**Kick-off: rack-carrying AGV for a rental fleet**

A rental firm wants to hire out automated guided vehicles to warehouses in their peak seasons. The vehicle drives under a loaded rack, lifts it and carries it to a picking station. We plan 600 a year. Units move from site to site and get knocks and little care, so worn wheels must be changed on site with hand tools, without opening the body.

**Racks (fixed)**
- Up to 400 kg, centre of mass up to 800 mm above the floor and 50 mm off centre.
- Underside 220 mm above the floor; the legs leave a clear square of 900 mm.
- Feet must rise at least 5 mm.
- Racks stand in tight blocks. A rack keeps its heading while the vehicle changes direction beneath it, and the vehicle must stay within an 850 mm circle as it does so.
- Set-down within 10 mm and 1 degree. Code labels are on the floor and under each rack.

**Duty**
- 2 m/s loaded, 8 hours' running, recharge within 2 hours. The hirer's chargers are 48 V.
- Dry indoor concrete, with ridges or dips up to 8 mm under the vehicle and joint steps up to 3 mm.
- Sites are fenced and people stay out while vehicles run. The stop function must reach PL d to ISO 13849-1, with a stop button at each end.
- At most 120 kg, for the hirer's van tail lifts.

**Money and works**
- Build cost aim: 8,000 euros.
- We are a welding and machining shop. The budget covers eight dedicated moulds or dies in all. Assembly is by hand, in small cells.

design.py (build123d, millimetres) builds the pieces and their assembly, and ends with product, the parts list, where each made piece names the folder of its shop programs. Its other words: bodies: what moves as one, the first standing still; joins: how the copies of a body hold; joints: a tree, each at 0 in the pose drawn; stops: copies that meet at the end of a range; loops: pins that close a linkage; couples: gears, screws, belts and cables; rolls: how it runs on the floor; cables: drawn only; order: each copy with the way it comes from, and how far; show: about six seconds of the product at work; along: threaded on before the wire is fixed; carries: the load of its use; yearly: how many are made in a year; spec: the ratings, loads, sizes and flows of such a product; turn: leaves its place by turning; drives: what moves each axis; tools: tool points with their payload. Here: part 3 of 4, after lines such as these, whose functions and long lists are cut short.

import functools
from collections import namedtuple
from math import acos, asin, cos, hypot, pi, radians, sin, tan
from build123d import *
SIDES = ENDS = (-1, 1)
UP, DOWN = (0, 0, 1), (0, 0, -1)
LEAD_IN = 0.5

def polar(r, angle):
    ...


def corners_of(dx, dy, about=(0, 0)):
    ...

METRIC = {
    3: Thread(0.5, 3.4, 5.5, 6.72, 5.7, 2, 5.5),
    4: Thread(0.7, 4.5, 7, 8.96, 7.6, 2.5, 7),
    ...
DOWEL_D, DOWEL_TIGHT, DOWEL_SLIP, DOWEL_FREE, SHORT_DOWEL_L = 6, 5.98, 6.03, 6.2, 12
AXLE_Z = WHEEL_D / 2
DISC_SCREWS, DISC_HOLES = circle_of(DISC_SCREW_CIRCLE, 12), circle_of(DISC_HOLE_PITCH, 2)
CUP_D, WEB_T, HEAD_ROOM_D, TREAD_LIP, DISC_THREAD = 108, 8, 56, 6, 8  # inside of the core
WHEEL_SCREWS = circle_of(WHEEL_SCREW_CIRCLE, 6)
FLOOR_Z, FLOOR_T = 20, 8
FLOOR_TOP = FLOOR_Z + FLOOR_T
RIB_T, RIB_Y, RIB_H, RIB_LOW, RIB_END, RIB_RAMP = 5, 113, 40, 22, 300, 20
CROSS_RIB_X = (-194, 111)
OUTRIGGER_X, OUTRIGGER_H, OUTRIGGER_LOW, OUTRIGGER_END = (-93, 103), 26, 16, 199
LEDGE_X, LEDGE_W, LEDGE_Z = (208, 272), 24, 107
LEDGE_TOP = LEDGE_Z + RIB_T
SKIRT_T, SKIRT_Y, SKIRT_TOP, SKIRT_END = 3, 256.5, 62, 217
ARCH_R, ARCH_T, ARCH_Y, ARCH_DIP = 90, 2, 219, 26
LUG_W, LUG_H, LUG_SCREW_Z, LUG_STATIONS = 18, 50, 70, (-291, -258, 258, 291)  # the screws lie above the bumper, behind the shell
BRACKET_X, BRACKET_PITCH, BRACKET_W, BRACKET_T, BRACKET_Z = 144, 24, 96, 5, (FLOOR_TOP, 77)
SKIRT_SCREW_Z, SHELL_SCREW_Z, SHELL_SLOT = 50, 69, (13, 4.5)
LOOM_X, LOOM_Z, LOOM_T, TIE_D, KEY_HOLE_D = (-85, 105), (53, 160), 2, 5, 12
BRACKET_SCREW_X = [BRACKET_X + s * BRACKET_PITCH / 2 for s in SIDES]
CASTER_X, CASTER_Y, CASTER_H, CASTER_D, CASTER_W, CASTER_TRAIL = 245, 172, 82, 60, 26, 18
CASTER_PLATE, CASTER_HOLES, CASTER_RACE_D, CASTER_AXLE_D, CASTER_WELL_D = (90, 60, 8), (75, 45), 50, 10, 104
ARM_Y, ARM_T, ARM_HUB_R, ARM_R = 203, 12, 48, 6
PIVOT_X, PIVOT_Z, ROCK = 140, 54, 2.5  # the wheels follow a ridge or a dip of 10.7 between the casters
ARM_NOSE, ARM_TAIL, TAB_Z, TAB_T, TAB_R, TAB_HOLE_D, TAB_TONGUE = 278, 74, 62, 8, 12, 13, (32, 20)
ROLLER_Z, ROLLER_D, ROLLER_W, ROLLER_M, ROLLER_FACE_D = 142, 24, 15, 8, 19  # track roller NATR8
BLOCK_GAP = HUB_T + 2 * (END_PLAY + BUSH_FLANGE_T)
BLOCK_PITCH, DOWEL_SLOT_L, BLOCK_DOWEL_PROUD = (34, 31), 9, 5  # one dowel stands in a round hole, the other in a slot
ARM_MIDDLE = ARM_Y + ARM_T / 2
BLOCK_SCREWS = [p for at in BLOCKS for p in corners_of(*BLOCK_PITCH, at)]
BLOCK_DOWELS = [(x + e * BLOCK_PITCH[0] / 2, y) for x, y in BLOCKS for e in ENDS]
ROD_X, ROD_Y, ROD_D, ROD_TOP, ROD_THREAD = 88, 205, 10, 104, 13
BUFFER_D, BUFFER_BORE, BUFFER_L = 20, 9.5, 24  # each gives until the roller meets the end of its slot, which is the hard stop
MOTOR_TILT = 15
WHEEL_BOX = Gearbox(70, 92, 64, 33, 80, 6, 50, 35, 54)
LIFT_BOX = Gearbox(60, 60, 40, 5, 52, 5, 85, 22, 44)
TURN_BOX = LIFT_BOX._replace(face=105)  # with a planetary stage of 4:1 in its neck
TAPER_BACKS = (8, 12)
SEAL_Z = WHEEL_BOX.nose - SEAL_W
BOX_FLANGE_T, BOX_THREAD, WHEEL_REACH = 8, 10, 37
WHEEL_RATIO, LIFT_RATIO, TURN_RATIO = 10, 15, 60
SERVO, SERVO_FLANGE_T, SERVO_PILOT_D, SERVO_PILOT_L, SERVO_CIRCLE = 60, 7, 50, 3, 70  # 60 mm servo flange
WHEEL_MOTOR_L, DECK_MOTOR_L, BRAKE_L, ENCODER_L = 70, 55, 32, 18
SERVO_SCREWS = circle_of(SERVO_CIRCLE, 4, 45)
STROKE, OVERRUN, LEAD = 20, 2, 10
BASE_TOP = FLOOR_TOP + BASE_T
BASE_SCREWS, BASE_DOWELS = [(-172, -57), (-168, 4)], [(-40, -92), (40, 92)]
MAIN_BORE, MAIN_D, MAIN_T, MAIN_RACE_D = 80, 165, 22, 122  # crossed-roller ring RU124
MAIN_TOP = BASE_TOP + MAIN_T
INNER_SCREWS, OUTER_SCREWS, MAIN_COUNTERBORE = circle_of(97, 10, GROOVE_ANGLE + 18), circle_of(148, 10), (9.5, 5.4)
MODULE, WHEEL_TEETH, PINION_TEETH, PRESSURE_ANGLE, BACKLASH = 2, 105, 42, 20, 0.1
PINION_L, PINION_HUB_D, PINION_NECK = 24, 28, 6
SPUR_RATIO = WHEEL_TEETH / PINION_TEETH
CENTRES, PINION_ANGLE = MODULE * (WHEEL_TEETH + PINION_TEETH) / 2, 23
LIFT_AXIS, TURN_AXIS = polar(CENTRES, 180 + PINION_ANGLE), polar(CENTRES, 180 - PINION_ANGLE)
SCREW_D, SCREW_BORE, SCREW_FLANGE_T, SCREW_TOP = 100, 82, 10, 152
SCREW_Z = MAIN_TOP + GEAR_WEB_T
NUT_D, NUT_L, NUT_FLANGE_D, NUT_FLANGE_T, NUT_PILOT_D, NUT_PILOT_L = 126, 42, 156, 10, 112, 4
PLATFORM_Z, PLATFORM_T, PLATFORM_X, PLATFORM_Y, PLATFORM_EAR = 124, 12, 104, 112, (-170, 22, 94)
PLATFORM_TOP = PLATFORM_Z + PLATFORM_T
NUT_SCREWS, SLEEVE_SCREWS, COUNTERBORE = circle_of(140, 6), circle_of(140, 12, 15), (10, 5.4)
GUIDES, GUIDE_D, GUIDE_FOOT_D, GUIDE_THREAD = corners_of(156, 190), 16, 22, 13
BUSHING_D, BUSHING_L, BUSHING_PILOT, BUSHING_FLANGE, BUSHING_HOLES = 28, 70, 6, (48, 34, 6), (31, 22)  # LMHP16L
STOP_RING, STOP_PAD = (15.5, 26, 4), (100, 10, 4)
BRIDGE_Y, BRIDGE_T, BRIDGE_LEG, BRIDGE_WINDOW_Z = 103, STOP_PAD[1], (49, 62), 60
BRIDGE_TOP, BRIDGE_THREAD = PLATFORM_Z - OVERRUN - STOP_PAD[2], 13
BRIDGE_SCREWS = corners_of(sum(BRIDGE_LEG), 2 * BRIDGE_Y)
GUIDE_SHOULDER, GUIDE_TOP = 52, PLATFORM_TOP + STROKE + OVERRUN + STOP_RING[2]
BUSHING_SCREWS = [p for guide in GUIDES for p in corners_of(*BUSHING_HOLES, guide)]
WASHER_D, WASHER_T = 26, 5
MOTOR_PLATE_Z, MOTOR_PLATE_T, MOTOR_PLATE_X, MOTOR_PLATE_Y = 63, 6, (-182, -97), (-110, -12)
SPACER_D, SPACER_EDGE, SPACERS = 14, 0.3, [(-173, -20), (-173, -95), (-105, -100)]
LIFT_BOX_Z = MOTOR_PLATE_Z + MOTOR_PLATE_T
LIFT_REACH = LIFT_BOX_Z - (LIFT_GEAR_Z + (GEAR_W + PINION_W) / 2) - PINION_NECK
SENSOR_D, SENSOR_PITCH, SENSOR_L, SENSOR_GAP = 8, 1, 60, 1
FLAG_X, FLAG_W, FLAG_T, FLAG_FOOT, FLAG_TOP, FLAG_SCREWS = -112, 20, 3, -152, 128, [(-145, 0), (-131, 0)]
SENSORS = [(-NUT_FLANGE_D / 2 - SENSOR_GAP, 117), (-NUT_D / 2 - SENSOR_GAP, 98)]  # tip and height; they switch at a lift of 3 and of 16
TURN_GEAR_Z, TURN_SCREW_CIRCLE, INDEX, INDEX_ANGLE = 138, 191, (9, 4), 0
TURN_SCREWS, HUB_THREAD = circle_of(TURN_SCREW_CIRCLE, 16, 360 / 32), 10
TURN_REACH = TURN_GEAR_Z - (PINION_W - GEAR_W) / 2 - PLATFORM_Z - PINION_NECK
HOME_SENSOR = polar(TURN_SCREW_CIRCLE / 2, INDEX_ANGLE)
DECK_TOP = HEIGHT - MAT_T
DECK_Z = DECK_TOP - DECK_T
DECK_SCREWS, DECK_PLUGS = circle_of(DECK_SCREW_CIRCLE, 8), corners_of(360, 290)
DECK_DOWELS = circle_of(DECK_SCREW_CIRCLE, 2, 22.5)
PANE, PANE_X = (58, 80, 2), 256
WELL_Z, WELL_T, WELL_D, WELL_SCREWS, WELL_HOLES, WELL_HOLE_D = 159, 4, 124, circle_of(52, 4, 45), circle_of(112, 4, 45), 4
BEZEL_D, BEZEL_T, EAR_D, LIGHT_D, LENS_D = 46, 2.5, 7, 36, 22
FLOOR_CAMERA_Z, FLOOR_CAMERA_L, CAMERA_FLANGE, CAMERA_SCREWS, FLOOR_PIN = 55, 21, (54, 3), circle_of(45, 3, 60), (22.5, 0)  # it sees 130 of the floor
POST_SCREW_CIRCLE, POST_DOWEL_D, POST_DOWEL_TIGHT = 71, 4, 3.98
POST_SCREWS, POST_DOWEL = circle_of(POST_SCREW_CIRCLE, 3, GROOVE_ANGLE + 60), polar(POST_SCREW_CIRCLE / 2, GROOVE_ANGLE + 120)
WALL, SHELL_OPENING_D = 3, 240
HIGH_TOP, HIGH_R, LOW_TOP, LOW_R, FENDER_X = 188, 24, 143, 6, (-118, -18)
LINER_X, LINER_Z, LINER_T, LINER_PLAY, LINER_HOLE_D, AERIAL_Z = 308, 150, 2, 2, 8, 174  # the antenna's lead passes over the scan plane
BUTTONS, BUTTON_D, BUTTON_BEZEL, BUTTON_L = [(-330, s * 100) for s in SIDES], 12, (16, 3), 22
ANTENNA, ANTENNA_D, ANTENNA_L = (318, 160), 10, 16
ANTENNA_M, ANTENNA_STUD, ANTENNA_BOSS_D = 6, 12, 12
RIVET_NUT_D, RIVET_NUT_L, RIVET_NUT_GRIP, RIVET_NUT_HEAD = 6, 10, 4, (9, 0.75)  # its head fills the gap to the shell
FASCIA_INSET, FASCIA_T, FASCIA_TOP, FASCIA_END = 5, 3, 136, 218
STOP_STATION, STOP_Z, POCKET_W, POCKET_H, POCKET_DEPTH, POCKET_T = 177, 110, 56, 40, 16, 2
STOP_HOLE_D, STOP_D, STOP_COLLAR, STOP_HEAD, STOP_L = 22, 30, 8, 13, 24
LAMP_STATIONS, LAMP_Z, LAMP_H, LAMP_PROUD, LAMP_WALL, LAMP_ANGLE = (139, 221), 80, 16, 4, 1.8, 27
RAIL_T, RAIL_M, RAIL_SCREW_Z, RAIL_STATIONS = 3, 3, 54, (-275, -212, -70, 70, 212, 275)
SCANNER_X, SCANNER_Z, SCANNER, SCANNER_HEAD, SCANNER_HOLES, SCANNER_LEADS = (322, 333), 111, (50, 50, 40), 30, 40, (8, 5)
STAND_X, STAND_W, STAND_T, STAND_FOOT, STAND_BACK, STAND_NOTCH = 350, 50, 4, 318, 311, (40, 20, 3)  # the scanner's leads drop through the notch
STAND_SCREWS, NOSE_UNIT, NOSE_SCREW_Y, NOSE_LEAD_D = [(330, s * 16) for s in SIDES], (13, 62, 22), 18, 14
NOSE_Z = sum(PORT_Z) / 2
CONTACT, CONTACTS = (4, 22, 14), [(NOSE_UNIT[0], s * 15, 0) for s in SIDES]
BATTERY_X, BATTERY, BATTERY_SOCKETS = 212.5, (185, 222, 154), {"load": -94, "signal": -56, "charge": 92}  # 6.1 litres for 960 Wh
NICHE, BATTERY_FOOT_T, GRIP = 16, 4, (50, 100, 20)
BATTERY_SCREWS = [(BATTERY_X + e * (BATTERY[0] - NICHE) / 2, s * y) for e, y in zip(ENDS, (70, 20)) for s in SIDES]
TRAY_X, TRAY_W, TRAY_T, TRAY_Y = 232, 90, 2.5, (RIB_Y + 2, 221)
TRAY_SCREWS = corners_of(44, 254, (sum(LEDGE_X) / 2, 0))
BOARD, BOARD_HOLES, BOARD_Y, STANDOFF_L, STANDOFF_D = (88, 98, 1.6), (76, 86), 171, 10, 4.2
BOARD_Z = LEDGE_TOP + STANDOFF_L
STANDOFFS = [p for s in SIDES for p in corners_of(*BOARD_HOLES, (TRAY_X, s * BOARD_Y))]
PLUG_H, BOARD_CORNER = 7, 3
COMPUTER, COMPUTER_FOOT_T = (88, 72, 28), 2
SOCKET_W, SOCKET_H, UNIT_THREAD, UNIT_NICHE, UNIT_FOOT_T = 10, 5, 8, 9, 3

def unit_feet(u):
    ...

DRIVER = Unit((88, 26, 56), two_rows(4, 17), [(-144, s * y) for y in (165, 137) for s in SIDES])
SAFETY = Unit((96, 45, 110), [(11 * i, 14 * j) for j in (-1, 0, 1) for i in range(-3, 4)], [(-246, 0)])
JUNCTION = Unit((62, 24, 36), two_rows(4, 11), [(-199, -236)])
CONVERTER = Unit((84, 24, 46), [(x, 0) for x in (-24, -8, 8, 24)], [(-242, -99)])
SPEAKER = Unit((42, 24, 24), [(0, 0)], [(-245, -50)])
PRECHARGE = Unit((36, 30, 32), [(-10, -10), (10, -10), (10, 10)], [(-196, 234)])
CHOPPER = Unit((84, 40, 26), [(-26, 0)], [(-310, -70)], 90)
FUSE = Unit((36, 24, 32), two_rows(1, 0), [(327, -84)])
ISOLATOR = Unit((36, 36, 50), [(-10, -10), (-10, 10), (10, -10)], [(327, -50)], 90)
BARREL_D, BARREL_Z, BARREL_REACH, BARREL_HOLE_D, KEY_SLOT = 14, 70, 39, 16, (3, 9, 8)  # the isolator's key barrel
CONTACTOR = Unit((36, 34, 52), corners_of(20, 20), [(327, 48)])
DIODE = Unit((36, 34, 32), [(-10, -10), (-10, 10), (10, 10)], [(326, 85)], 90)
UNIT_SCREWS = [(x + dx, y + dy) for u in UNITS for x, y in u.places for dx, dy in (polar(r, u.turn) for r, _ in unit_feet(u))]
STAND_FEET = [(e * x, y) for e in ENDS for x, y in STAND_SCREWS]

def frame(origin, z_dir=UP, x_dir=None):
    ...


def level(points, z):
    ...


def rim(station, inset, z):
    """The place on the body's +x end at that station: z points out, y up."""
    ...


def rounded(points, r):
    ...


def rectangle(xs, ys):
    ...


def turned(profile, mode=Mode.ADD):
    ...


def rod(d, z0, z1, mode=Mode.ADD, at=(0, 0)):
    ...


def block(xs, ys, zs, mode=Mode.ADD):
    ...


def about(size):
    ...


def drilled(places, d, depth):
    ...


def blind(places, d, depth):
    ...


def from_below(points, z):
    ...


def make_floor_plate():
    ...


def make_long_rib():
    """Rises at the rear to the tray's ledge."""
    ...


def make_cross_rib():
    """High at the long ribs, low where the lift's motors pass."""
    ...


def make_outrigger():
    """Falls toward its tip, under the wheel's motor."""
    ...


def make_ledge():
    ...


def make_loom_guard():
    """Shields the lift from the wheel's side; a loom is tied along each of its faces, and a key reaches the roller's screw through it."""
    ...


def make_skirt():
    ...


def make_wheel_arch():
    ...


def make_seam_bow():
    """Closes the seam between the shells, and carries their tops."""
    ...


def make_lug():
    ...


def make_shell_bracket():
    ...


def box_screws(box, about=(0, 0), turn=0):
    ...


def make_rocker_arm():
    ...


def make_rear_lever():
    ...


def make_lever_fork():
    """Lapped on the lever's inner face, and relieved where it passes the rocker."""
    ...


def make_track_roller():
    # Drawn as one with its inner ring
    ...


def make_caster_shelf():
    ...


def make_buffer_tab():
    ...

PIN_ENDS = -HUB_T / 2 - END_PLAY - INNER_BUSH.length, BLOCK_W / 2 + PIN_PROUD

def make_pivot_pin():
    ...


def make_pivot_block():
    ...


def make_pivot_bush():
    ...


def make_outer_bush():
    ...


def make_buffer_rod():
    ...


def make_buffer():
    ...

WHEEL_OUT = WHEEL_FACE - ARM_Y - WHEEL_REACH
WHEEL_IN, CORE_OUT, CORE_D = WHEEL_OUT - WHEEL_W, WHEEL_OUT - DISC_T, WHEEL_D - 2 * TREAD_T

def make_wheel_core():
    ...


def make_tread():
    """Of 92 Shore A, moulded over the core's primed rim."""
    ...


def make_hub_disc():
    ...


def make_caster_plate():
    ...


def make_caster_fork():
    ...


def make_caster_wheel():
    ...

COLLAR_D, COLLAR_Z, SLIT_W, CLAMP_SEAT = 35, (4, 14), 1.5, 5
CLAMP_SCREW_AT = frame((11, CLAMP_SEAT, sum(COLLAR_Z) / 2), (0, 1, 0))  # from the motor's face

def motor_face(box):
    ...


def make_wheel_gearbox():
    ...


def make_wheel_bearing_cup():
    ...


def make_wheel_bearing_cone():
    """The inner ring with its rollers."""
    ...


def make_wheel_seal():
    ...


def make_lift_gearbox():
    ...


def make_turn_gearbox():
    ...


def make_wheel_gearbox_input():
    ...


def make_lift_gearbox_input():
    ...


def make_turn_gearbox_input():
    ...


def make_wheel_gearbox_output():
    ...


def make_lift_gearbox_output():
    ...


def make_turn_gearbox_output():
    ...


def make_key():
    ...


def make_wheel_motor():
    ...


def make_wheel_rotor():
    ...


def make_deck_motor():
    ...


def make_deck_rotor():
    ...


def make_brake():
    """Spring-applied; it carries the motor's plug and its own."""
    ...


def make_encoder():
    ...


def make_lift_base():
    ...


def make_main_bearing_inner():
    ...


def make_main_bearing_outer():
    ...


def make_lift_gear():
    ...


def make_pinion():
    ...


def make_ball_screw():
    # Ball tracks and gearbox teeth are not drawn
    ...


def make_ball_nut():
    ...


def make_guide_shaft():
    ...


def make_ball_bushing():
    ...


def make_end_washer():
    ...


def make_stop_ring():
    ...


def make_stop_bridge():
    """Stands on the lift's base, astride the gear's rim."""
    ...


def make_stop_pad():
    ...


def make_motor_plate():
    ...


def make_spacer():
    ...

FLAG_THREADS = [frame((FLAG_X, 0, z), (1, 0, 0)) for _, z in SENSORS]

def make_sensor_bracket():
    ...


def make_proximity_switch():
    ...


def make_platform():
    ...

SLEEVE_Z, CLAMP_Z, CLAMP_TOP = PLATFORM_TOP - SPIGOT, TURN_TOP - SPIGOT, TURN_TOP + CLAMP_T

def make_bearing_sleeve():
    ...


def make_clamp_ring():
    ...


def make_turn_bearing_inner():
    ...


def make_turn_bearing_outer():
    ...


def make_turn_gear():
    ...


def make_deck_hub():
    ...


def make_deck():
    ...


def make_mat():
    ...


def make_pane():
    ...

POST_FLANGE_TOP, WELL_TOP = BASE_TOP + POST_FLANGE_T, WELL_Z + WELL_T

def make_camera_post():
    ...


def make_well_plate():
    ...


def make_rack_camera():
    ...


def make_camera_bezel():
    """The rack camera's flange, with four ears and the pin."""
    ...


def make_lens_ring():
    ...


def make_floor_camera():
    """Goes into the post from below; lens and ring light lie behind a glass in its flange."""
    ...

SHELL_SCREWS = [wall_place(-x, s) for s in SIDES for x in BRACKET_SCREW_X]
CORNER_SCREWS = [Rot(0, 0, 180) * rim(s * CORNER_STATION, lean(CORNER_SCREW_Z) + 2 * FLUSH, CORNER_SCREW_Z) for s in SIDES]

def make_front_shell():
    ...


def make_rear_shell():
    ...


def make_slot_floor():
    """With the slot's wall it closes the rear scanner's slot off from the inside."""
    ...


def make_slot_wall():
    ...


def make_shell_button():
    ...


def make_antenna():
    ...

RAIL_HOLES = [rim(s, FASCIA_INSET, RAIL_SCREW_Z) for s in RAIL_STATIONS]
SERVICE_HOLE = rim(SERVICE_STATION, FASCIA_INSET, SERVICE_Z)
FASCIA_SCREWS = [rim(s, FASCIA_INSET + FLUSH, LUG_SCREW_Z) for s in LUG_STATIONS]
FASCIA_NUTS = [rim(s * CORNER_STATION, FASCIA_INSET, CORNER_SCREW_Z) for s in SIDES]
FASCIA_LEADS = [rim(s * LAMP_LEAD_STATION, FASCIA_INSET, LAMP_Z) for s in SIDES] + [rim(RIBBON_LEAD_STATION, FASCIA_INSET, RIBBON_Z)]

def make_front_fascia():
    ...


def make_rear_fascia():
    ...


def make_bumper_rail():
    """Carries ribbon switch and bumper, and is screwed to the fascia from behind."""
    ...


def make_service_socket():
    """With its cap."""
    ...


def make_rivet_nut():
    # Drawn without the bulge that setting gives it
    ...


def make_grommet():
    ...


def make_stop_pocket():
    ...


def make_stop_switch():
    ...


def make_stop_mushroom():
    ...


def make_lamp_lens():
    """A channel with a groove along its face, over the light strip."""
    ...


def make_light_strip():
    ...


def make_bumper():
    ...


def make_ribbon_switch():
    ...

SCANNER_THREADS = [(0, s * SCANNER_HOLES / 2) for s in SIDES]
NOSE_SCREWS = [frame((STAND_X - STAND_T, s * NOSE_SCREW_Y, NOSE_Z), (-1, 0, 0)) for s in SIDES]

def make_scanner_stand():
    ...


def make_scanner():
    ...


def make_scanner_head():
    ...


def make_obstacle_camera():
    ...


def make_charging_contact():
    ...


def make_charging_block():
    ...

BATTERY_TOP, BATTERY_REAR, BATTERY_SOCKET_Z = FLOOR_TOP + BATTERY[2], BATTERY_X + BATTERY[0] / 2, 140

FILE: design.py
def tray_outline():
    """The right one; the left one is the same plate turned over."""
    return rounded(rectangle((TRAY_X - TRAY_W / 2, TRAY_X + TRAY_W / 2), TRAY_Y), 3)


TRAY_HOLES = {d: [(x, y) for x, y in points if y > 0] for d, points in ((METRIC[5].clear, TRAY_SCREWS), (STANDOFF_D, STANDOFFS))}


def make_tray():
    with BuildPart() as part:
        extrude(tray_outline(), TRAY_T, dir=UP)
        for d, points in TRAY_HOLES.items():
            drilled(points, d, TRAY_T)
    return part.part


def make_battery():
    """Screwed down through four niches, and lifted out by the bar in its top."""
    with BuildPart() as part:
        block((BATTERY_REAR - BATTERY[0], BATTERY_REAR), about(BATTERY[1]), (FLOOR_TOP, BATTERY_TOP))
        fillet(part.edges().filter_by(Axis.X), 4)
        with Locations(*level(BATTERY_SCREWS, FLOOR_TOP + BATTERY_FOOT_T + BATTERY[2] / 2)):
            Box(NICHE, NICHE, BATTERY[2], mode=Mode.SUBTRACT)
        drilled(level(BATTERY_SCREWS, FLOOR_TOP), METRIC[6].clear, BATTERY_FOOT_T)
        with Locations((BATTERY_X, 0, BATTERY_TOP)):
            block(about(GRIP[0]), about(GRIP[1]), (-GRIP[2], 0), Mode.SUBTRACT)
            block(about(GRIP[0] / 4), about(GRIP[1]), (-BATTERY_FOOT_T, 0))
        for y in BATTERY_SOCKETS.values():
            block((BATTERY_REAR, BATTERY_REAR + SOCKET_H), (y - 8, y + 8), (BATTERY_SOCKET_Z - 8, BATTERY_SOCKET_Z + 8))
    return part.part


def make_main_board():
    with BuildPart() as part:
        with BuildSketch():
            RectangleRounded(*BOARD[:2], BOARD_CORNER)
        extrude(amount=BOARD[2])
        drilled(corners_of(*BOARD_HOLES), 3.2, BOARD[2])
    return part.part


COMPUTER_SOCKETS = [(x, y) for y in (-24, -6) for x in range(-32, 33, 16)]
COMPUTER_ANTENNA = (-28, 20)


def make_computer():
    with BuildPart() as part:
        with BuildSketch():
            RectangleRounded(*BOARD[:2], BOARD_CORNER)
        extrude(amount=COMPUTER_FOOT_T)
        block(about(COMPUTER[0]), about(COMPUTER[1]), (0, COMPUTER[2]))
        with Locations(*level([(x, COMPUTER[1] / 4 + 2) for x in range(-12, 42, 6)], COMPUTER[2])):
            Box(3, COMPUTER[1] / 2 - 4, 12, mode=Mode.SUBTRACT)
        with Locations(*level(COMPUTER_SOCKETS, COMPUTER[2])):
            Box(13, 13, 2 * SOCKET_H)
        blind(level([COMPUTER_ANTENNA], COMPUTER[2]), ANTENNA_M, ANTENNA_STUD + 1)
        drilled(corners_of(*BOARD_HOLES), METRIC[3].clear, COMPUTER_FOOT_T)
    return part.part


def floor_unit(unit):
    """A bought unit with keyed sockets on top."""
    with BuildPart() as part:
        with BuildSketch():
            RectangleRounded(*unit.size[:2], 2)
        extrude(amount=unit.size[2])
        with Locations(*level(unit.sockets, unit.size[2])):
            Box(SOCKET_W, SOCKET_W, 2 * SOCKET_H)
        with Locations(*level(unit_feet(unit), UNIT_FOOT_T + unit.size[2] / 2)):
            Box(UNIT_NICHE, UNIT_NICHE, unit.size[2], mode=Mode.SUBTRACT)
        drilled(unit_feet(unit), METRIC[4].clear, UNIT_FOOT_T)
    return part.part


def make_isolator():
    """Its barrel stands out of the rear fascia, behind the bumper's face, and a key turns it."""
    case = floor_unit(ISOLATOR)
    with BuildPart() as part:
        add(case)
        with Locations(frame((0, 0, BARREL_Z - FLOOR_TOP), (0, -1, 0))):
            rod(BARREL_D, 0, BARREL_REACH)
            block(about(KEY_SLOT[0]), about(KEY_SLOT[1]), (BARREL_REACH - KEY_SLOT[2], BARREL_REACH), Mode.SUBTRACT)
    return part.part


# ======== Standard parts
def hex_socket(key, top, depth):
    with BuildSketch(Plane.XY.offset(top)) as socket:
        RegularPolygon(key / 2, 6, major_radius=False)
    extrude(socket.sketch, -depth, mode=Mode.SUBTRACT)


@functools.cache
def make_screw(norm, m, length):
    size = METRIC[m]
    heads = {"ISO4762": [(m, 0), (size.cap, 0), (size.cap, m, 0.08 * m), (0, m)],
             "ISO7380": [(m, 0), (size.button, 0), (size.button, 0.08 * m), (0.9 * size.button, 0.22 * m), (0.41 * size.button + 1, 0.55 * m), (0, 0.55 * m)],
             "ISO10642": [(m, (m - size.sunk) / 2), (size.sunk, 0), (0, 0)]}
    with BuildPart() as part:
        turned([(0, -length), (m, -length, 0.1 * m), *heads[norm]])
        hex_socket(size.key + (norm == "ISO4762"), heads[norm][-1][1], 0.4 * m)
    return part.part


@functools.cache
def make_nut(m, across, height):
    with BuildPart() as part:
        with BuildSketch():
            RegularPolygon(across / 2, 6, major_radius=False)
            Circle(m / 2, mode=Mode.SUBTRACT)
        extrude(amount=height)
    return part.part


def make_dowel(d=DOWEL_D, length=16):
    with BuildPart() as part:
        turned([(0, 0), (d, 0, d / 10), (d, length, d / 10), (0, length)])
    return part.part


def make_standoff():
    with BuildPart() as part:
        rod(STANDOFF_D, 0, STANDOFF_L)
        rod(3, 0, STANDOFF_L, Mode.SUBTRACT)
    return part.part


# ======== Places
ORIGIN, HALF_TURN = Location(), Rot(0, 0, 180)
AT_ENDS = [HALF_TURN, ORIGIN]


def upright(side, y, t, x=0, x_way=1):
    """For a plate drawn in x and height that stands from y to y + t on that side."""
    return frame((x, side * y + t * (side * x_way > 0) * side, 0), (0, -x_way, 0), (x_way, 0, 0))


def across(x, side=1):
    """For a rib drawn in y and height that stands on the floor plate from x on."""
    return frame((x + RIB_T * (side < 0), 0, FLOOR_TOP), (side, 0, 0), (0, side, 0))


def outward(side, y, x=0, z=AXLE_Z, tilt=0):
    return frame((x, side * y, z), (0, side, 0), (cos(radians(tilt)), 0, sin(radians(tilt))))


def spots(place, points, z=0, flip=False):
    return [place * Pos(x, y, z) * Rot(180 * flip, 0, 0) for x, y in points]


def mesh_turn(angle):
    """How far a pinion at that angle is turned, to mesh with its gear."""
    return angle + 180 + 180 / PINION_TEETH + angle * SPUR_RATIO


WHEEL_BOXES = [outward(s, ARM_Y, tilt=MOTOR_TILT) for s in SIDES]
WHEEL_BEARINGS = [box * frame((0, 0, z), way) for box in WHEEL_BOXES for z, way in zip(TAPER_BACKS, (DOWN, UP))]
HUBS = [outward(s, ARM_Y + WHEEL_REACH) for s in SIDES]
DECK_BOXES = [frame((*LIFT_AXIS, LIFT_BOX_Z), DOWN, (-1, 0, 0)), frame((*TURN_AXIS, PLATFORM_Z), UP, (-1, 0, 0))]
OUTPUTS = [frame(box.position, way, (*polar(1, mesh_turn(180 - s * PINION_ANGLE)), 0)) for box, way, s in zip(DECK_BOXES, (DOWN, UP), SIDES)]
PINIONS = [output * Pos(0, 0, reach) for output, reach in zip(OUTPUTS, (LIFT_REACH, TURN_REACH))]
WHEEL_INPUTS = [box * motor_face(WHEEL_BOX) for box in WHEEL_BOXES]
WHEEL_MOTORS = [face * Rot(0, 0, -90 * s) for face, s in zip(WHEEL_INPUTS, SIDES)]
DECK_INPUTS = [place * motor_face(box) for place, box in zip(DECK_BOXES, (LIFT_BOX, TURN_BOX))]
DECK_MOTORS = [frame(face.position, (1, 0, 0), (0, s, 0)) for face, s in zip(DECK_INPUTS, SIDES)]
WHEEL_BRAKES, DECK_BRAKES = [m * Pos(0, 0, -WHEEL_MOTOR_L) for m in WHEEL_MOTORS], [m * Pos(0, 0, -DECK_MOTOR_L) for m in DECK_MOTORS]
WHEEL_ENCODERS, DECK_ENCODERS = ([b * Pos(0, 0, -BRAKE_L) for b in brakes] for brakes in (WHEEL_BRAKES, DECK_BRAKES))
CASTERS = [Pos(x, y, 0) for x, y in corners_of(2 * CASTER_X, 2 * CASTER_Y)]
PIVOTS = [frame((e * PIVOT_X, s * ARM_MIDDLE, PIVOT_Z), (0, s, 0), (-s, 0, 0)) for e in ENDS for s in SIDES]
INNER_BUSHES, OUTER_BUSHES = ([p * frame((0, 0, way * BLOCK_GAP / 2), (0, 0, -way)) for p in PIVOTS] for way in SIDES)
ROLLERS = [frame((0, s * ARM_Y, ROLLER_Z), (0, -s, 0)) for s in SIDES]
RODS = [(ROD_X, s * ROD_Y) for s in SIDES]
LUGS = [end * rim(s, FASCIA_INSET + FASCIA_T + RIB_T, LUG_SCREW_Z) for end in AT_ENDS for s in LUG_STATIONS]
STOPS = [end * rim(STOP_STATION, POCKET_DEPTH, STOP_Z) for end in AT_ENDS]
GROMMETS = [end * place for end in AT_ENDS for place in FASCIA_LEADS]
RIVET_NUTS = [HALF_TURN * place for place in FASCIA_NUTS]
LAMPS = [end * Pos(0, 0, LAMP_Z) * Rot(90 - 90 * s, 0, 0) * Rot(0, 0, LAMP_ANGLE) for end in AT_ENDS for s in SIDES]
SCANNERS = [end * Pos(x, 0, SCANNER_Z) for end, x in zip(AT_ENDS, SCANNER_X)]
NOSES = [end * Pos(STAND_X, 0, NOSE_Z) for end in AT_ENDS]
SWITCHES = [frame((x, 0, z), (1, 0, 0)) for x, z in SENSORS] + [Pos(*HOME_SENSOR, TURN_GEAR_Z - SENSOR_GAP)]
WASHERS = spots(ORIGIN, GUIDES, GUIDE_TOP) + [p * Pos(0, 0, PINION_L) for p in PINIONS] + spots(ORIGIN, RODS, ROD_TOP) + [p * Pos(0, 0, PIN_ENDS[1]) for p in PIVOTS]
PANEL_NUTS = [p * Pos(0, 0, -POCKET_T - 5) for p in STOPS] + [SERVICE_HOLE * Pos(0, 0, -FASCIA_T - 5.3)]
BOARD_AT, COMPUTER_AT = (Pos(TRAY_X, s * BOARD_Y, BOARD_Z) for s in SIDES)
ANTENNAS = [Pos(*ANTENNA, HIGH_TOP), COMPUTER_AT * Pos(*COMPUTER_ANTENNA, COMPUTER[2])]

# standard, thread, length, places
SCREWS = {
    "Caster screw": ("ISO7380", 8, 20, [p for c in CASTERS for p in spots(c, corners_of(*CASTER_HOLES), CASTER_H - CASTER_PLATE[2], True)]),
    "Block screw": ("ISO10642", 6, 20, from_below(BLOCK_SCREWS, FLOOR_Z)),
    "Roller screw": ("ISO4762", ROLLER_M, 25, [p * Pos(0, 0, ROLLER_W) for p in ROLLERS]),
    "Gearbox screw": ("ISO4762", 6, 20, [p for b in WHEEL_BOXES for p in spots(b, box_screws(WHEEL_BOX), ARM_T)]),
    "Motor screw": ("ISO4762", 5, 16, [p for m in WHEEL_MOTORS + DECK_MOTORS for p in spots(m, SERVO_SCREWS, -SERVO_FLANGE_T, True)]),
    "Clamp screw": ("ISO4762", 4, 14, [m * CLAMP_SCREW_AT for m in WHEEL_INPUTS + DECK_INPUTS]),
    "Wheel screw": ("ISO4762", 6, 16, [p for h in HUBS for p in spots(h, WHEEL_SCREWS, WEB_T)]),
    "Disc screw": ("ISO10642", 3, 10, [p for h in HUBS for p in spots(h, DISC_SCREWS, WHEEL_OUT)]),
    "Unit screw": ("ISO4762", 4, 10, spots(ORIGIN, UNIT_SCREWS, FLOOR_TOP + UNIT_FOOT_T)),
    "Stand screw": ("ISO10642", 4, 12, from_below(STAND_FEET, FLOOR_Z)),
    "Battery screw": ("ISO4762", 6, 12, spots(ORIGIN, BATTERY_SCREWS, FLOOR_TOP + BATTERY_FOOT_T)),
    "Floor screw": ("ISO10642", 6, 16, from_below(GUIDES + BASE_SCREWS + RODS, FLOOR_Z)),
    "End screw": ("ISO10642", 6, 16, [w * Pos(0, 0, WASHER_T) for w in WASHERS]),
    "Inner ring screw": ("ISO10642", 5, 25, from_below(INNER_SCREWS, FLOOR_TOP)),

    "Bridge screw": ("ISO10642", 5, 20, from_below(BRIDGE_SCREWS, FLOOR_TOP)),
    "Post screw": ("ISO4762", 4, 16, spots(ORIGIN, POST_SCREWS, POST_FLANGE_TOP)),
    "Outer ring screw": ("ISO4762", 5, 30, from_below(OUTER_SCREWS, BASE_TOP + MAIN_COUNTERBORE[1])),
    "Platform screw": ("ISO4762", 5, 14, spots(ORIGIN, NUT_SCREWS, SLEEVE_Z - COUNTERBORE[1]) + spots(ORIGIN, box_screws(TURN_BOX, TURN_AXIS), PLATFORM_TOP - COUNTERBORE[1])),
    "Plate screw": ("ISO10642", 5, 14, from_below(box_screws(LIFT_BOX, LIFT_AXIS), MOTOR_PLATE_Z)),
    "Spacer screw": ("ISO4762", 6, 40, spots(ORIGIN, SPACERS, LIFT_BOX_Z)),
    "Bushing screw": ("ISO4762", 4, 16, from_below(BUSHING_SCREWS, PLATFORM_Z - BUSHING_FLANGE[2])),
    "Sleeve screw": ("ISO10642", 5, 45, spots(ORIGIN, SLEEVE_SCREWS, CLAMP_TOP)),
    "Gear screw": ("ISO10642", 4, 20, from_below(TURN_SCREWS, TURN_GEAR_Z)),
    "Well screw": ("ISO7380", 3, 14, spots(ORIGIN, WELL_SCREWS, WELL_TOP + BEZEL_T)),
    "Camera screw": ("ISO4762", 3, 10, from_below(CAMERA_SCREWS, FLOOR_CAMERA_Z - CAMERA_FLANGE[1])),
    "Bracket screw": ("ISO4762", 5, 12, spots(ORIGIN, FLAG_SCREWS, BASE_TOP + FLAG_T)),
    "Deck screw": ("ISO10642", 8, 25, spots(ORIGIN, DECK_SCREWS, DECK_TOP)),
    "Deck plug": ("ISO10642", 8, 12, spots(ORIGIN, DECK_PLUGS, DECK_TOP)),  # close the threads for a carrier frame or four lifting eyes
    "Skirt screw": ("ISO7380", 5, 8, [outward(s, SKIRT_Y + SKIRT_T, e * x, SKIRT_SCREW_Z) for s in SIDES for e in ENDS for x in BRACKET_SCREW_X]),
    "Shell screw": ("ISO7380", 4, 8, SHELL_SCREWS + [HALF_TURN * p for p in SHELL_SCREWS]),
    "Corner screw": ("ISO10642", 4, 14, CORNER_SCREWS),
    "Fascia screw": ("ISO10642", 4, 8, [end * p for end in AT_ENDS for p in FASCIA_SCREWS]),
    "Rail screw": ("ISO7380", RAIL_M, 6, [end * p * frame((0, 0, -FASCIA_T), DOWN) for end in AT_ENDS for p in RAIL_HOLES]),
    "Tray screw": ("ISO7380", 5, 8, spots(ORIGIN, TRAY_SCREWS, LEDGE_TOP + TRAY_T)),
    "Board screw": ("ISO7380", 3, 8, spots(BOARD_AT, corners_of(*BOARD_HOLES), BOARD[2]) + spots(COMPUTER_AT, corners_of(*BOARD_HOLES), COMPUTER_FOOT_T)),
    "Scanner screw": ("ISO4762", 3, 8, [p for at in SCANNERS for p in spots(at, SCANNER_THREADS, -STAND_T, True)]),
    "Nose screw": ("ISO4762", 4, 10, [end * p for end in AT_ENDS for p in NOSE_SCREWS]),
}


def placed(piece, places):
    return [place * piece for place in places]


def screws(name):
    return placed(make_screw(*SCREWS[name][:3]), SCREWS[name][3])


def unit_places(unit):
    return [place * Rot(0, 0, unit.turn) for place in spots(ORIGIN, unit.places, FLOOR_TOP)]


def standing(unit):
    return placed(floor_unit(unit), unit_places(unit))


if __name__ == "__main__":
    assembly = Compound(children=[
        Pos(0, 0, FLOOR_Z) * make_floor_plate(),  # Floor plate-1
        *placed(make_long_rib(), [Pos(0, 0, FLOOR_TOP) * upright(s, RIB_Y, RIB_T) for s in SIDES]),  # Long rib
        *placed(make_cross_rib(), [across(x) for x in CROSS_RIB_X]),  # Cross rib
        *placed(make_outrigger(), [across(x, s) for x in OUTRIGGER_X for s in SIDES]),  # Outrigger
        *placed(make_ledge(), [Pos(sum(LEDGE_X) / 2, s * RIB_Y, LEDGE_Z) * turn for s, turn in zip(SIDES, AT_ENDS)]),  # Ledge
        *placed(make_loom_guard(), [upright(s, RIB_Y + RIB_T, LOOM_T) for s in SIDES]),  # Loom guard
        *placed(make_lug(), LUGS),  # Lug
        *placed(make_shell_bracket(), [upright(s, SKIRT_Y - BRACKET_T, BRACKET_T, e * BRACKET_X) for s in SIDES for e in ENDS]),  # Shell bracket
        *placed(make_skirt(), [upright(s, SKIRT_Y, SKIRT_T, 0, e) for s in SIDES for e in ENDS]),  # Skirt
        *placed(make_wheel_arch(), [Pos(0, 0, AXLE_Z) * upright(s, ARCH_Y, SKIRT_Y - ARCH_Y) * Rot(0, 0, -ARCH_DIP) for s in SIDES]),  # Wheel arch
        *placed(make_seam_bow(), AT_ENDS),  # Seam bow
        *placed(make_caster_plate(), CASTERS),  # Caster plate
        *placed(make_caster_fork(), CASTERS),  # Caster fork
        *placed(make_caster_wheel(), [c * outward(1, 0, CASTER_TRAIL, CASTER_D / 2) for c in CASTERS]),  # Caster wheel
        *placed(make_rocker_arm(), [upright(s, ARM_Y, ARM_T) for s in SIDES]),  # Rocker arm
        *placed(make_rear_lever(), [upright(s, ARM_Y, ARM_T) for s in SIDES]),  # Rear lever
        *placed(make_lever_fork(), [outward(s, ARM_Y - ARM_T, 0, ROLLER_Z) for s in SIDES]),  # Lever fork
        *placed(make_track_roller(), ROLLERS),  # Track roller
        *placed(make_caster_shelf(), [c * Pos(0, 0, CASTER_H) * turn for c, turn in zip(CASTERS, 2 * AT_ENDS)]),  # Caster shelf
        *placed(make_buffer_tab(), spots(ORIGIN, RODS, TAB_Z)),  # Buffer tab
        *placed(make_pivot_pin(), PIVOTS),  # Pivot pin
        *placed(make_pivot_block(), PIVOTS),  # Pivot block
        *placed(make_pivot_bush(), INNER_BUSHES),  # Pivot bush
        *placed(make_outer_bush(), OUTER_BUSHES),  # Outer bush
        *placed(make_dowel(length=SHORT_DOWEL_L), spots(ORIGIN, BLOCK_DOWELS, FLOOR_TOP + BLOCK_DOWEL_PROUD - SHORT_DOWEL_L)),  # Block dowel
        *placed(make_buffer_rod(), spots(ORIGIN, RODS, FLOOR_TOP)),  # Buffer rod
        *placed(make_buffer(), spots(ORIGIN, RODS, FLOOR_TOP) + spots(ORIGIN, RODS, ROD_TOP - BUFFER_L)),  # Buffer
        *placed(make_wheel_gearbox(), WHEEL_BOXES),  # Wheel gearbox
        *placed(make_wheel_gearbox_input(), WHEEL_INPUTS),  # Wheel gearbox input
        *placed(make_wheel_gearbox_output(), [outward(s, ARM_Y) for s in SIDES]),  # Wheel gearbox output
        *placed(make_wheel_bearing_cup(), WHEEL_BEARINGS),  # Wheel bearing cup
        *placed(make_wheel_bearing_cone(), WHEEL_BEARINGS),  # Wheel bearing cone
        *placed(make_wheel_seal(), [box * Pos(0, 0, SEAL_Z) for box in WHEEL_BOXES]),  # Wheel seal
        *placed(make_wheel_motor(), WHEEL_MOTORS),  # Wheel motor
        *placed(make_wheel_rotor(), WHEEL_MOTORS),  # Wheel rotor
        *placed(make_brake(), WHEEL_BRAKES),  # Wheel brake
        *placed(make_encoder(), WHEEL_ENCODERS),  # Wheel encoder
        *placed(make_wheel_core(), HUBS),  # Wheel core
        *placed(make_tread(), HUBS),  # Tread
        *placed(make_hub_disc(), [h * Pos(0, 0, CORE_OUT) for h in HUBS]),  # Hub disc
        ORIGIN * make_lift_base(),  # Lift base-1
        ORIGIN * make_main_bearing_inner(),  # Main bearing inner ring-1
        ORIGIN * make_main_bearing_outer(),  # Main bearing outer ring-1
        ORIGIN * make_lift_gear(),  # Lift gear-1
        ORIGIN * make_ball_screw(),  # Ball screw-1
        ORIGIN * make_ball_nut(),  # Ball nut-1
        *placed(make_guide_shaft(), spots(ORIGIN, GUIDES)),  # Guide shaft
        *placed(make_ball_bushing(), spots(ORIGIN, GUIDES)),  # Ball bushing
        *placed(make_end_washer(), WASHERS),  # End washer
        *placed(make_stop_ring(), spots(ORIGIN, GUIDES, GUIDE_TOP - STOP_RING[2])),  # Stop ring
        *placed(make_stop_bridge(), [upright(s, BRIDGE_Y - BRIDGE_T / 2, BRIDGE_T) for s in SIDES]),  # Stop bridge
        *placed(make_stop_pad(), [Pos(0, s * BRIDGE_Y, BRIDGE_TOP) for s in SIDES]),  # Stop pad
        Pos(0, 0, MOTOR_PLATE_Z) * make_motor_plate(),  # Motor plate-1
        *placed(make_spacer(), spots(ORIGIN, SPACERS, BASE_TOP)),  # Spacer
        DECK_BOXES[0] * make_lift_gearbox(),  # Lift gearbox-1
        DECK_INPUTS[0] * make_lift_gearbox_input(),  # Lift gearbox input-1
        OUTPUTS[0] * make_lift_gearbox_output(),  # Lift gearbox output-1
        DECK_BOXES[1] * make_turn_gearbox(),  # Turn gearbox-1
        DECK_INPUTS[1] * make_turn_gearbox_input(),  # Turn gearbox input-1
        OUTPUTS[1] * make_turn_gearbox_output(),  # Turn gearbox output-1
        *placed(make_deck_motor(), DECK_MOTORS),  # Deck motor
        *placed(make_deck_rotor(), DECK_MOTORS),  # Deck rotor
        *placed(make_brake(), DECK_BRAKES),  # Deck brake
        *placed(make_encoder(), DECK_ENCODERS),  # Deck encoder
        *placed(make_key(), PINIONS),  # Key
        *placed(make_pinion(), PINIONS),  # Pinion
        ORIGIN * make_sensor_bracket(),  # Sensor bracket-1
        *placed(make_proximity_switch(), SWITCHES),  # Proximity switch
        *placed(make_nut(SENSOR_D, METRIC[8].nut, 4), [frame((FLAG_X - FLAG_T, 0, z), (-1, 0, 0)) for _, z in SENSORS] + from_below([HOME_SENSOR], PLATFORM_Z)),  # Switch nut
        ORIGIN * make_platform(),  # Platform-1
        ORIGIN * make_bearing_sleeve(),  # Bearing sleeve-1
        ORIGIN * make_turn_bearing_inner(),  # Turn bearing inner ring-1
        ORIGIN * make_turn_bearing_outer(),  # Turn bearing outer ring-1
        ORIGIN * make_clamp_ring(),  # Clamp ring-1
        ORIGIN * make_turn_gear(),  # Turn gear-1
        ORIGIN * make_deck_hub(),  # Deck hub-1
        Pos(0, 0, DECK_Z) * make_deck(),  # Deck-1
        Pos(0, 0, DECK_TOP) * make_mat(),  # Mat-1
        Pos(PANE_X, 0, DECK_TOP) * make_pane(),  # Pane-1
        *placed(make_dowel(), spots(ORIGIN, BASE_DOWELS, FLOOR_Z + 1) + spots(ORIGIN, DECK_DOWELS, DECK_Z - 9)),  # Dowel
        ORIGIN * make_camera_post(),  # Camera post-1
        Pos(*POST_DOWEL, BASE_TOP - SHORT_DOWEL_L / 2) * make_dowel(POST_DOWEL_D, SHORT_DOWEL_L),  # Post dowel-1
        Pos(0, 0, WELL_Z) * make_well_plate(),  # Well plate-1
        Pos(0, 0, WELL_TOP) * make_rack_camera(),  # Rack camera-1
        Pos(0, 0, WELL_TOP) * make_camera_bezel(),  # Camera bezel-1
        Pos(0, 0, WELL_TOP) * make_lens_ring(),  # Lens ring-1
        Pos(0, 0, FLOOR_CAMERA_Z) * make_floor_camera(),  # Floor camera-1
        ORIGIN * make_front_shell(),  # Front shell-1
        HALF_TURN * make_rear_shell(),  # Rear shell-1
        Pos(0, 0, LINER_Z) * make_slot_floor(),  # Slot floor-1
        frame((LINER_X, 0, 0), (1, 0, 0)) * make_slot_wall(),  # Slot wall-1
        *placed(make_shell_button(), spots(ORIGIN, BUTTONS, LOW_TOP)),  # Push button
        *placed(make_nut(BUTTON_D, 14, 3), from_below(BUTTONS, LOW_TOP - WALL)),  # Button nut
        *placed(make_antenna(), ANTENNAS),  # Antenna
        HALF_TURN * make_front_fascia(),  # Front fascia-1
        ORIGIN * make_rear_fascia(),  # Rear fascia-1
        *placed(make_rivet_nut(), RIVET_NUTS),  # Rivet nut
        *placed(make_grommet(), GROMMETS),  # Grommet
        *placed(make_stop_pocket(), STOPS),  # Stop pocket
        *placed(make_stop_switch(), STOPS),  # Stop switch
        *placed(make_stop_mushroom(), STOPS),  # Stop mushroom
        *placed(make_nut(STOP_HOLE_D, 26, 5), PANEL_NUTS),  # Stop nut
        SERVICE_HOLE * make_service_socket(),  # Service socket-1
        *placed(make_light_strip(), LAMPS),  # Light strip
        *placed(make_lamp_lens(), LAMPS),  # Lamp lens
        *placed(make_bumper_rail(), AT_ENDS),  # Bumper rail
        *placed(make_ribbon_switch(), AT_ENDS),  # Ribbon switch
        *placed(make_bumper(), AT_ENDS),  # Bumper
        *placed(make_scanner_stand(), AT_ENDS),  # Scanner stand
        *placed(make_scanner(), SCANNERS),  # Scanner
        *placed(make_scanner_head(), [p * Pos(0, 0, SCANNER[2]) for p in SCANNERS]),  # Scanner head
        NOSES[0] * make_obstacle_camera(),  # Obstacle camera-1
        NOSES[1] * make_charging_block(),  # Charging block-1
        NOSES[1] * Pos(CONTACTS[0]) * make_charging_contact(),  # Plus contact-1
        NOSES[1] * Pos(CONTACTS[1]) * make_charging_contact(),  # Minus contact-1
        ORIGIN * make_battery(),  # Battery-1
        *placed(make_tray(), [frame((0, 0, LEDGE_TOP + TRAY_T), DOWN), Pos(0, 0, LEDGE_TOP)]),  # Tray
        *placed(make_standoff(), spots(ORIGIN, STANDOFFS, LEDGE_TOP)),  # Standoff
        BOARD_AT * make_main_board(),  # Main board-1
        COMPUTER_AT * make_computer(),  # Computer-1
        *standing(DRIVER),  # Servo driver
        *standing(SAFETY),  # Safety relay
        *standing(CONVERTER),  # Converter
        *standing(FUSE),  # Main fuse
        unit_places(ISOLATOR)[0] * make_isolator(),  # Isolator-1
        *standing(CONTACTOR),  # Contactor
        *standing(DIODE),  # Charge diode
        *standing(PRECHARGE),  # Precharge relay
        *standing(CHOPPER),  # Brake chopper
        *standing(JUNCTION),  # Junction box
        *standing(SPEAKER),  # Speaker
        *screws("Caster screw"),  # Caster screw
        *screws("Block screw"),  # Block screw
        *screws("Roller screw"),  # Roller screw
        *screws("Gearbox screw"),  # Gearbox screw
        *screws("Motor screw"),  # Motor screw
        *screws("Clamp screw"),  # Clamp screw
        *screws("Wheel screw"),  # Wheel screw
        *screws("Disc screw"),  # Disc screw
        *screws("Unit screw"),  # Unit screw
        *screws("Stand screw"),  # Stand screw
        *screws("Battery screw"),  # Battery screw
        *screws("Floor screw"),  # Floor screw
        *screws("End screw"),  # End screw
        *screws("Inner ring screw"),  # Inner ring screw
        *screws("Bridge screw"),  # Bridge screw
        *screws("Post screw"),  # Post screw
        *screws("Outer ring screw"),  # Outer ring screw
        *screws("Platform screw"),  # Platform screw
        *screws("Plate screw"),  # Plate screw
        *screws("Spacer screw"),  # Spacer screw
        *screws("Bushing screw"),  # Bushing screw
        *screws("Sleeve screw"),  # Sleeve screw
        *screws("Gear screw"),  # Gear screw
        *screws("Well screw"),  # Well screw
        *screws("Camera screw"),  # Camera screw
        *screws("Bracket screw"),  # Bracket screw
        *screws("Deck screw"),  # Deck screw
        *screws("Deck plug"),  # Deck plug
        *screws("Skirt screw"),  # Skirt screw
        *screws("Shell screw"),  # Shell screw
        *screws("Corner screw"),  # Corner screw
        *screws("Fascia screw"),  # Fascia screw
        *screws("Rail screw"),  # Rail screw
        *screws("Tray screw"),  # Tray screw
        *screws("Board screw"),  # Board screw
        *screws("Scanner screw"),  # Scanner screw
        *screws("Nose screw"),  # Nose screw
    ])


# ======== The product
def made(name, material, finish, **more):
    return {name: {"folder": name.lower().replace(" ", "_"), "material": material, "finish": finish, **more}}


def bought(what, parts):
    """The parts of one bought unit: finish, material, grams and threads of each."""
    return {name: {"bought": what, "finish": p[0], "material": p[1], "grams": p[2], **({"threads": p[3]} if len(p) > 3 else {})} for name, p in parts.items()}


def threads(places, d, length, pitch=None, male=False):
    """Threads that run from each place along its -z."""
    places = [p if isinstance(p, Location) else Pos(*p) for p in places]
    return [{"male": male, "d": d, "pitch": pitch or METRIC[d].pitch, "from": tuple(p.position), "to": tuple((p * Pos(0, 0, -length)).position)} for p in places]


def box_threads(box):
    return threads(box_screws(box), box.screw, BOX_THREAD) + threads(spots(motor_face(box), SERVO_SCREWS, 0, True), 5, BOX_THREAD)


def deck_gearbox(axis, what, box, reach, grams):
    return bought(what, {f"{axis} gearbox": (BRIGHT, "aluminium", grams[0], box_threads(box)), f"{axis} gearbox input": ("steel", "steel", grams[1], CLAMP_THREAD),
                         f"{axis} gearbox output": ("steel", "steel", grams[2], threads([(0, 0, reach + PINION_L - LEAD_IN)], 6, GUIDE_THREAD))})


def unit(name, what, grams, finish=None, material="PC"):
    return bought(what, {name: (finish or BLACK, material, grams)})


def c(name, *numbers):
    return [f"{name}-{n}" for n in numbers]


def some(name, first, count):
    return c(name, *range(first, first + count))


def every(name):
    return some(name, 1, len(SCREWS[name][3]))


def share(name, k, count):
    """The k-th run of count copies."""
    return some(name, (k - 1) * count + 1, count)


def put(copies, way=UP, travel=60):
    return {"put": [copies] if isinstance(copies, str) else copies, "from": tuple(way), "travel": travel}


def axis_of(place):
    return tuple(Plane(place).z_dir)


def driven_in(name, numbers, travel=40):
    """Screws that each come along their own axis."""
    return [put(c(name, n), axis_of(SCREWS[name][3][n - 1]), travel) for n in numbers]


STEEL, STRONG, ALU, SHEET_ALU = "mild steel S235", "structural steel S355", "aluminium 6061-T6", "aluminium 5052-H32"
DARK, PALE, BLACK, WHITE, ZINC, BRIGHT = "#3c3c3e paint", "#d4d4d2 paint", "black plastic", "#f2f2f0 plastic", "zinc steel", "aluminium"
WHEEL_SERVO = "servo motor 48 V 400 W 1.27 N m 3000 rpm, 24 V spring brake 1.4 N m, sine-cosine safety encoder"
DECK_SERVO = "servo motor 48 V 200 W 0.64 N m 3000 rpm, 24 V spring brake 0.64 N m, absolute encoder"
CLAMP_THREAD = threads([CLAMP_SCREW_AT * Pos(0, 0, -CLAMP_SEAT - SLIT_W / 2)], 4, 12)
NOSE_THREADS = threads([frame((0, s * NOSE_SCREW_Y, 0), (-1, 0, 0)) for s in SIDES], 4, UNIT_THREAD)

PIECES = {
    **made("Floor plate", STRONG, DARK), **made("Long rib", STRONG, DARK), **made("Cross rib", STRONG, DARK), **made("Outrigger", STRONG, DARK),
    **made("Ledge", STEEL, DARK), **made("Lug", STEEL, DARK), **made("Shell bracket", STEEL, DARK),
    **made("Skirt", STEEL, DARK), **made("Wheel arch", STEEL, "black paint"), **made("Seam bow", STEEL, DARK),
    **made("Rocker arm", STRONG, "black paint"), **made("Caster shelf", STRONG, "black paint"), **made("Buffer tab", STRONG, "black paint"),
    **made("Rear lever", STRONG, "black paint"), **made("Lever fork", STRONG, "black paint"),
    **made("Pivot pin", "alloy steel 42CrMo4", "steel"), **made("Pivot block", ALU, "black anodised aluminium"),
    **made("Buffer rod", "steel C45", ZINC), **made("Buffer", "TPU", "black rubber"),
    **made("Wheel core", ALU, BRIGHT), **made("Tread", "TPU", "#d9a022 plastic"), **made("Hub disc", SHEET_ALU, "#47474a paint"),
    **made("Lift base", STRONG, ZINC), **made("Lift gear", "alloy steel 42CrMo4", "blackened steel"), **made("Turn gear", "alloy steel 42CrMo4", "blackened steel"),
    **made("Pinion", "case-hardening steel 16MnCr5", "steel"), **made("Guide shaft", "steel C45", "steel"), **made("End washer", "steel C45", ZINC),
    **made("Motor plate", STEEL, ZINC), **made("Spacer", "steel C45", ZINC), **made("Sensor bracket", STEEL, ZINC, threads=threads(FLAG_THREADS, SENSOR_D, FLAG_T, SENSOR_PITCH)),
    **made("Platform", ALU, BRIGHT, threads=threads(level([HOME_SENSOR], PLATFORM_TOP), SENSOR_D, PLATFORM_T, SENSOR_PITCH)),
    **made("Bearing sleeve", ALU, BRIGHT), **made("Clamp ring", "steel C45", ZINC), **made("Deck hub", ALU, BRIGHT),
    **made("Deck", ALU, BRIGHT), **made("Mat", "rubber NBR", "#333332 rubber"), **made("Pane", "acrylic", "#e6eefa plastic"),
    **made("Camera post", ALU, "black anodised aluminium"), **made("Well plate", ALU, BRIGHT),
    **made("Front shell", "ABS", WHITE), **made("Rear shell", "ABS", WHITE),
    **made("Front fascia", SHEET_ALU, PALE), **made("Rear fascia", SHEET_ALU, PALE), **made("Stop pocket", SHEET_ALU, PALE),
    **made("Lamp lens", "PC", "white plastic"), **made("Bumper", "foam", "#38383a rubber"), **made("Bumper rail", STEEL, DARK),
    **made("Scanner stand", STRONG, ZINC), **made("Tray", SHEET_ALU, BRIGHT), **made("Main board", "FR4", "green plastic"),
    **made("Loom guard", STEEL, DARK), **made("Slot floor", "ABS", BLACK), **made("Slot wall", "ABS", BLACK),
    **made("Stop bridge", ALU, BRIGHT), **made("Stop pad", "rubber NBR", "black rubber"), **made("Stop ring", "TPU", "black rubber"),
    **bought("sealed track roller NATR8, 8 x 24 x 15", {"Track roller": ("steel", "steel", 41)}),
    **bought("blind rivet nut M4, flat head", {"Rivet nut": (ZINC, "steel", 1.5, threads([(0, 0, -RIVET_NUT_GRIP)], 4, RIVET_NUT_L - RIVET_NUT_GRIP))}),
    **bought("rubber lead grommet, 3 in a hole of 6", {"Grommet": ("black rubber", "rubber EPDM", 0.2)}),
    **bought("swivel caster, 60 mm polyurethane wheel, 200 kg, holes 75 x 45", {
        "Caster plate": (ZINC, "steel", 370), "Caster fork": (ZINC, "steel", 240), "Caster wheel": ("#2e2e30 plastic", "PA6", 190)}),
    **bought("flanged sintered bronze bush 20 x 26 x 16", {"Pivot bush": ("bronze", "sintered bronze", 29)}),
    **bought("flanged sintered bronze bush 16 x 22 x 12", {"Outer bush": ("bronze", "sintered bronze", 19)}),
    **bought(f"right-angle hypoid gearbox {WHEEL_RATIO}:1, 40 N m, flange output on sealed taper roller bearings", {
        "Wheel gearbox": ("black paint", "aluminium", 1150, box_threads(WHEEL_BOX)), "Wheel gearbox input": ("steel", "steel", 110, CLAMP_THREAD),
        "Wheel gearbox output": ("steel", "steel", 790, threads(level(WHEEL_SCREWS, WHEEL_REACH), 6, BOX_THREAD)),
        "Wheel bearing cup": ("steel", "steel", 50), "Wheel bearing cone": ("steel", "steel", 75), "Wheel seal": ("black rubber", "rubber NBR", 9)}),
    **bought(WHEEL_SERVO, {"Wheel motor": ("#9a9da2 paint", "steel", 850), "Wheel rotor": ("steel", "steel", 350), "Wheel brake": ("black paint", "steel", 420), "Wheel encoder": (BLACK, "PC", 90)}),
    **bought(DECK_SERVO, {"Deck motor": ("#9a9da2 paint", "steel", 600), "Deck rotor": ("steel", "steel", 260), "Deck brake": ("black paint", "steel", 420), "Deck encoder": (BLACK, "PC", 90)}),
    **deck_gearbox("Lift", f"right-angle hypoid gearbox {LIFT_RATIO}:1, 25 N m, 50 N m in an emergency stop, keyed output", LIFT_BOX, LIFT_REACH, (1400, 300, 300)),
    **deck_gearbox("Turn", f"right-angle hypoid gearbox with planetary input stage {TURN_RATIO}:1, 35 N m, 70 N m in an emergency stop, keyed output", TURN_BOX, TURN_REACH, (1800, 400, 300)),
    **bought("parallel key DIN 6885 B 5 x 5 x 22", {"Key": ("steel", "steel", 4.3)}),
    **bought("sealed crossed-roller bearing RU124, 80 x 165 x 22, 50.9 kN static", {
        "Main bearing inner ring": ("steel", "steel", 1020, threads(level(INNER_SCREWS, MAIN_TOP), 5, MAIN_T)), "Main bearing outer ring": ("steel", "steel", 1590)}),
    **bought("sealed crossed-roller bearing RB15013, 150 x 180 x 13", {"Turn bearing inner ring": ("steel", "steel", 320), "Turn bearing outer ring": ("steel", "steel", 360)}),

    **bought(f"hollow ball screw {SCREW_D} x {LEAD} with flanged four-point-contact nut and wipers, 200 kN static", {
        "Ball screw": ("steel", "steel", 2750, threads(from_below(OUTER_SCREWS, SCREW_Z), 5, SCREW_FLANGE_T)),
        "Ball nut": ("steel", "steel", 2000, threads(level(NUT_SCREWS, PLATFORM_Z), 5, NUT_FLANGE_T))}),
    **bought("flanged linear ball bushing LMHP16L", {"Ball bushing": ("steel", "steel", 190)}),
    **bought("inductive proximity switch M8 x 1, range 2 mm, 24 V", {"Proximity switch": ("chrome", "brass", 20, threads([(0, 0, 0)], SENSOR_D, SENSOR_L, SENSOR_PITCH, True))}),
    **bought("code camera with ring light, looking up, USB-C, 5 V 3 W", {
        "Rack camera": ("#fffbe8 plastic", "aluminium", 70),
        "Camera bezel": ("brass", "brass", 12), "Lens ring": ("#55524e plastic", "PC", 1)}),
    **bought("sealed code camera with ring light and 105 degree lens, looking down, USB-C, 5 V 3 W", {"Floor camera": (BLACK, "aluminium", 90)}),
    **bought("obstacle and navigation lidar, 270 degrees, 10 m, 15 field sets on four inputs, two switching outputs, Ethernet, 24 V 4 W", {
        "Scanner": ("#e2e4e6 paint", "aluminium", 200, threads(from_below(SCANNER_THREADS, 0), 3, UNIT_THREAD)), "Scanner head": ("#3a3a3c plastic", "PC", 30)}),
    **bought("depth camera for low obstacles, 24 V 2 W", {"Obstacle camera": ("#c4c4c2 paint", "aluminium", 40, NOSE_THREADS)}),
    **bought("two-pole charging contact block 60 V 25 A", {"Charging block": (BLACK, "PA6", 30, NOSE_THREADS), "Plus contact": ("copper", "copper", 6), "Minus contact": ("copper", "copper", 6)}),
    **bought("emergency stop 22 mm, two opening contacts, 24 V", {
        "Stop switch": (BLACK, "PA6", 25, threads([(0, 0, 0)], STOP_HOLE_D, 12, 1, True)), "Stop mushroom": ("#c0282c plastic", "PA6", 8)}),
    **bought("keyed panel socket M22 with cap: two poles 60 V 20 A, two poles 24 V 2 A", {"Service socket": (BLACK, "PA6", 25, threads([(0, 0, 0)], STOP_HOLE_D, 12, 1, True))}),
    **bought("panel nut M22 x 1", {"Stop nut": (BLACK, "PA6", 2, threads([(0, 0, 5)], STOP_HOLE_D, 5, 1))}),
    **bought("push button 12 mm with angled plug, 24 V; the left one latches", {"Push button": ("stainless steel", "stainless steel", 12, threads([(0, 0, 0)], BUTTON_D, 12, 1, True))}),
    **bought("panel nut M12 x 1", {"Button nut": ("chrome", "brass", 1.5, threads([(0, 0, 3)], BUTTON_D, 3, 1))}),
    **bought("stub antenna 2.4 and 5 GHz", {"Antenna": ("#8c8c8e plastic", "ABS", 6, threads([(0, 0, 0)], ANTENNA_M, ANTENNA_STUD, male=True))}),
    **bought("flexible LED strip 24 V 1 W", {"Light strip": ("white plastic", "silicone", 2)}),
    **bought("ribbon safety switch, 24 V, with end resistor", {"Ribbon switch": (BLACK, "PVC", 36)}),
    **bought("lithium iron phosphate battery 48 V 20 Ah, with protection board, thermistor, enable input and fused charge port", {"Battery": ("#2f5d9e paint", "steel", 11000)}),
    **bought("navigation computer with WiFi and Ethernet switch, fanless, 24 V 12 W", {"Computer": ("#6a6d72 paint", "aluminium", 420, threads(level([COMPUTER_ANTENNA], COMPUTER[2]), ANTENNA_M, ANTENNA_STUD + 1))}),
    **unit("Servo driver", "servo driver 48 V 12 A, 36 A peak, CANopen, two-channel safe torque off, quick-stop input, brake output with its own supply and a release input", 260),
    **unit("Safety relay", "programmable safety controller PL e with motion monitor for two encoders: 16 inputs, 6 safe and 8 signal outputs, Ethernet with safe protocol, 24 V 5 W", 450, "yellow plastic"),
    **unit("Converter", "short-proof DC converter 48 V to 24 V 5 A, with input fuse", 250, BRIGHT),
    **unit("Main fuse", "slow fuse 58 V 40 A in a two-pole terminal holder", 60),
    **unit("Isolator", "two-pole isolator switch 60 V 63 A, with removable key", 110, "red plastic"),
    **unit("Contactor", "DC contactor 60 V 80 A with mirror contact, 24 V 2 W coil with diode", 170),
    **unit("Precharge relay", "precharge relay 60 V with 47 ohm resistor and fuse, 24 V 1 W coil", 60),
    **unit("Brake chopper", "shunt regulator 56 V with 1.5 ohm braking resistor, 2 kW for 1 s, 30 W lasting, with thermal cut-out", 220, BRIGHT, "aluminium"),
    **unit("Charge diode", "ideal diode module with two inputs, 100 V 25 A", 70),
    **unit("Junction box", "passive junction box 24 V 4 A, eight ports", 90, "grey plastic"),
    **unit("Speaker", "warning speaker 24 V 2 W", 60),
    "Switch nut": {"bought": "ISO4035 M8x1"}, "Standoff": {"bought": f"STANDOFF M3x{STANDOFF_L}"},
    "Dowel": {"bought": f"ISO2338 {DOWEL_D}x16"}, "Block dowel": {"bought": f"ISO2338 {DOWEL_D}x{SHORT_DOWEL_L}"}, "Post dowel": {"bought": f"ISO2338 {POST_DOWEL_D}x{SHORT_DOWEL_L}"},
    **{name: {"bought": f"{norm} M{m}x{length}", "finish": "blackened steel" if name == "Shell screw" else ZINC} for name, (norm, m, length, _) in SCREWS.items()},
}

SIDE_NAMES = {1: "left", 2: "right"}
FASCIAS = {1: "Front fascia-1", 2: "Rear fascia-1"}
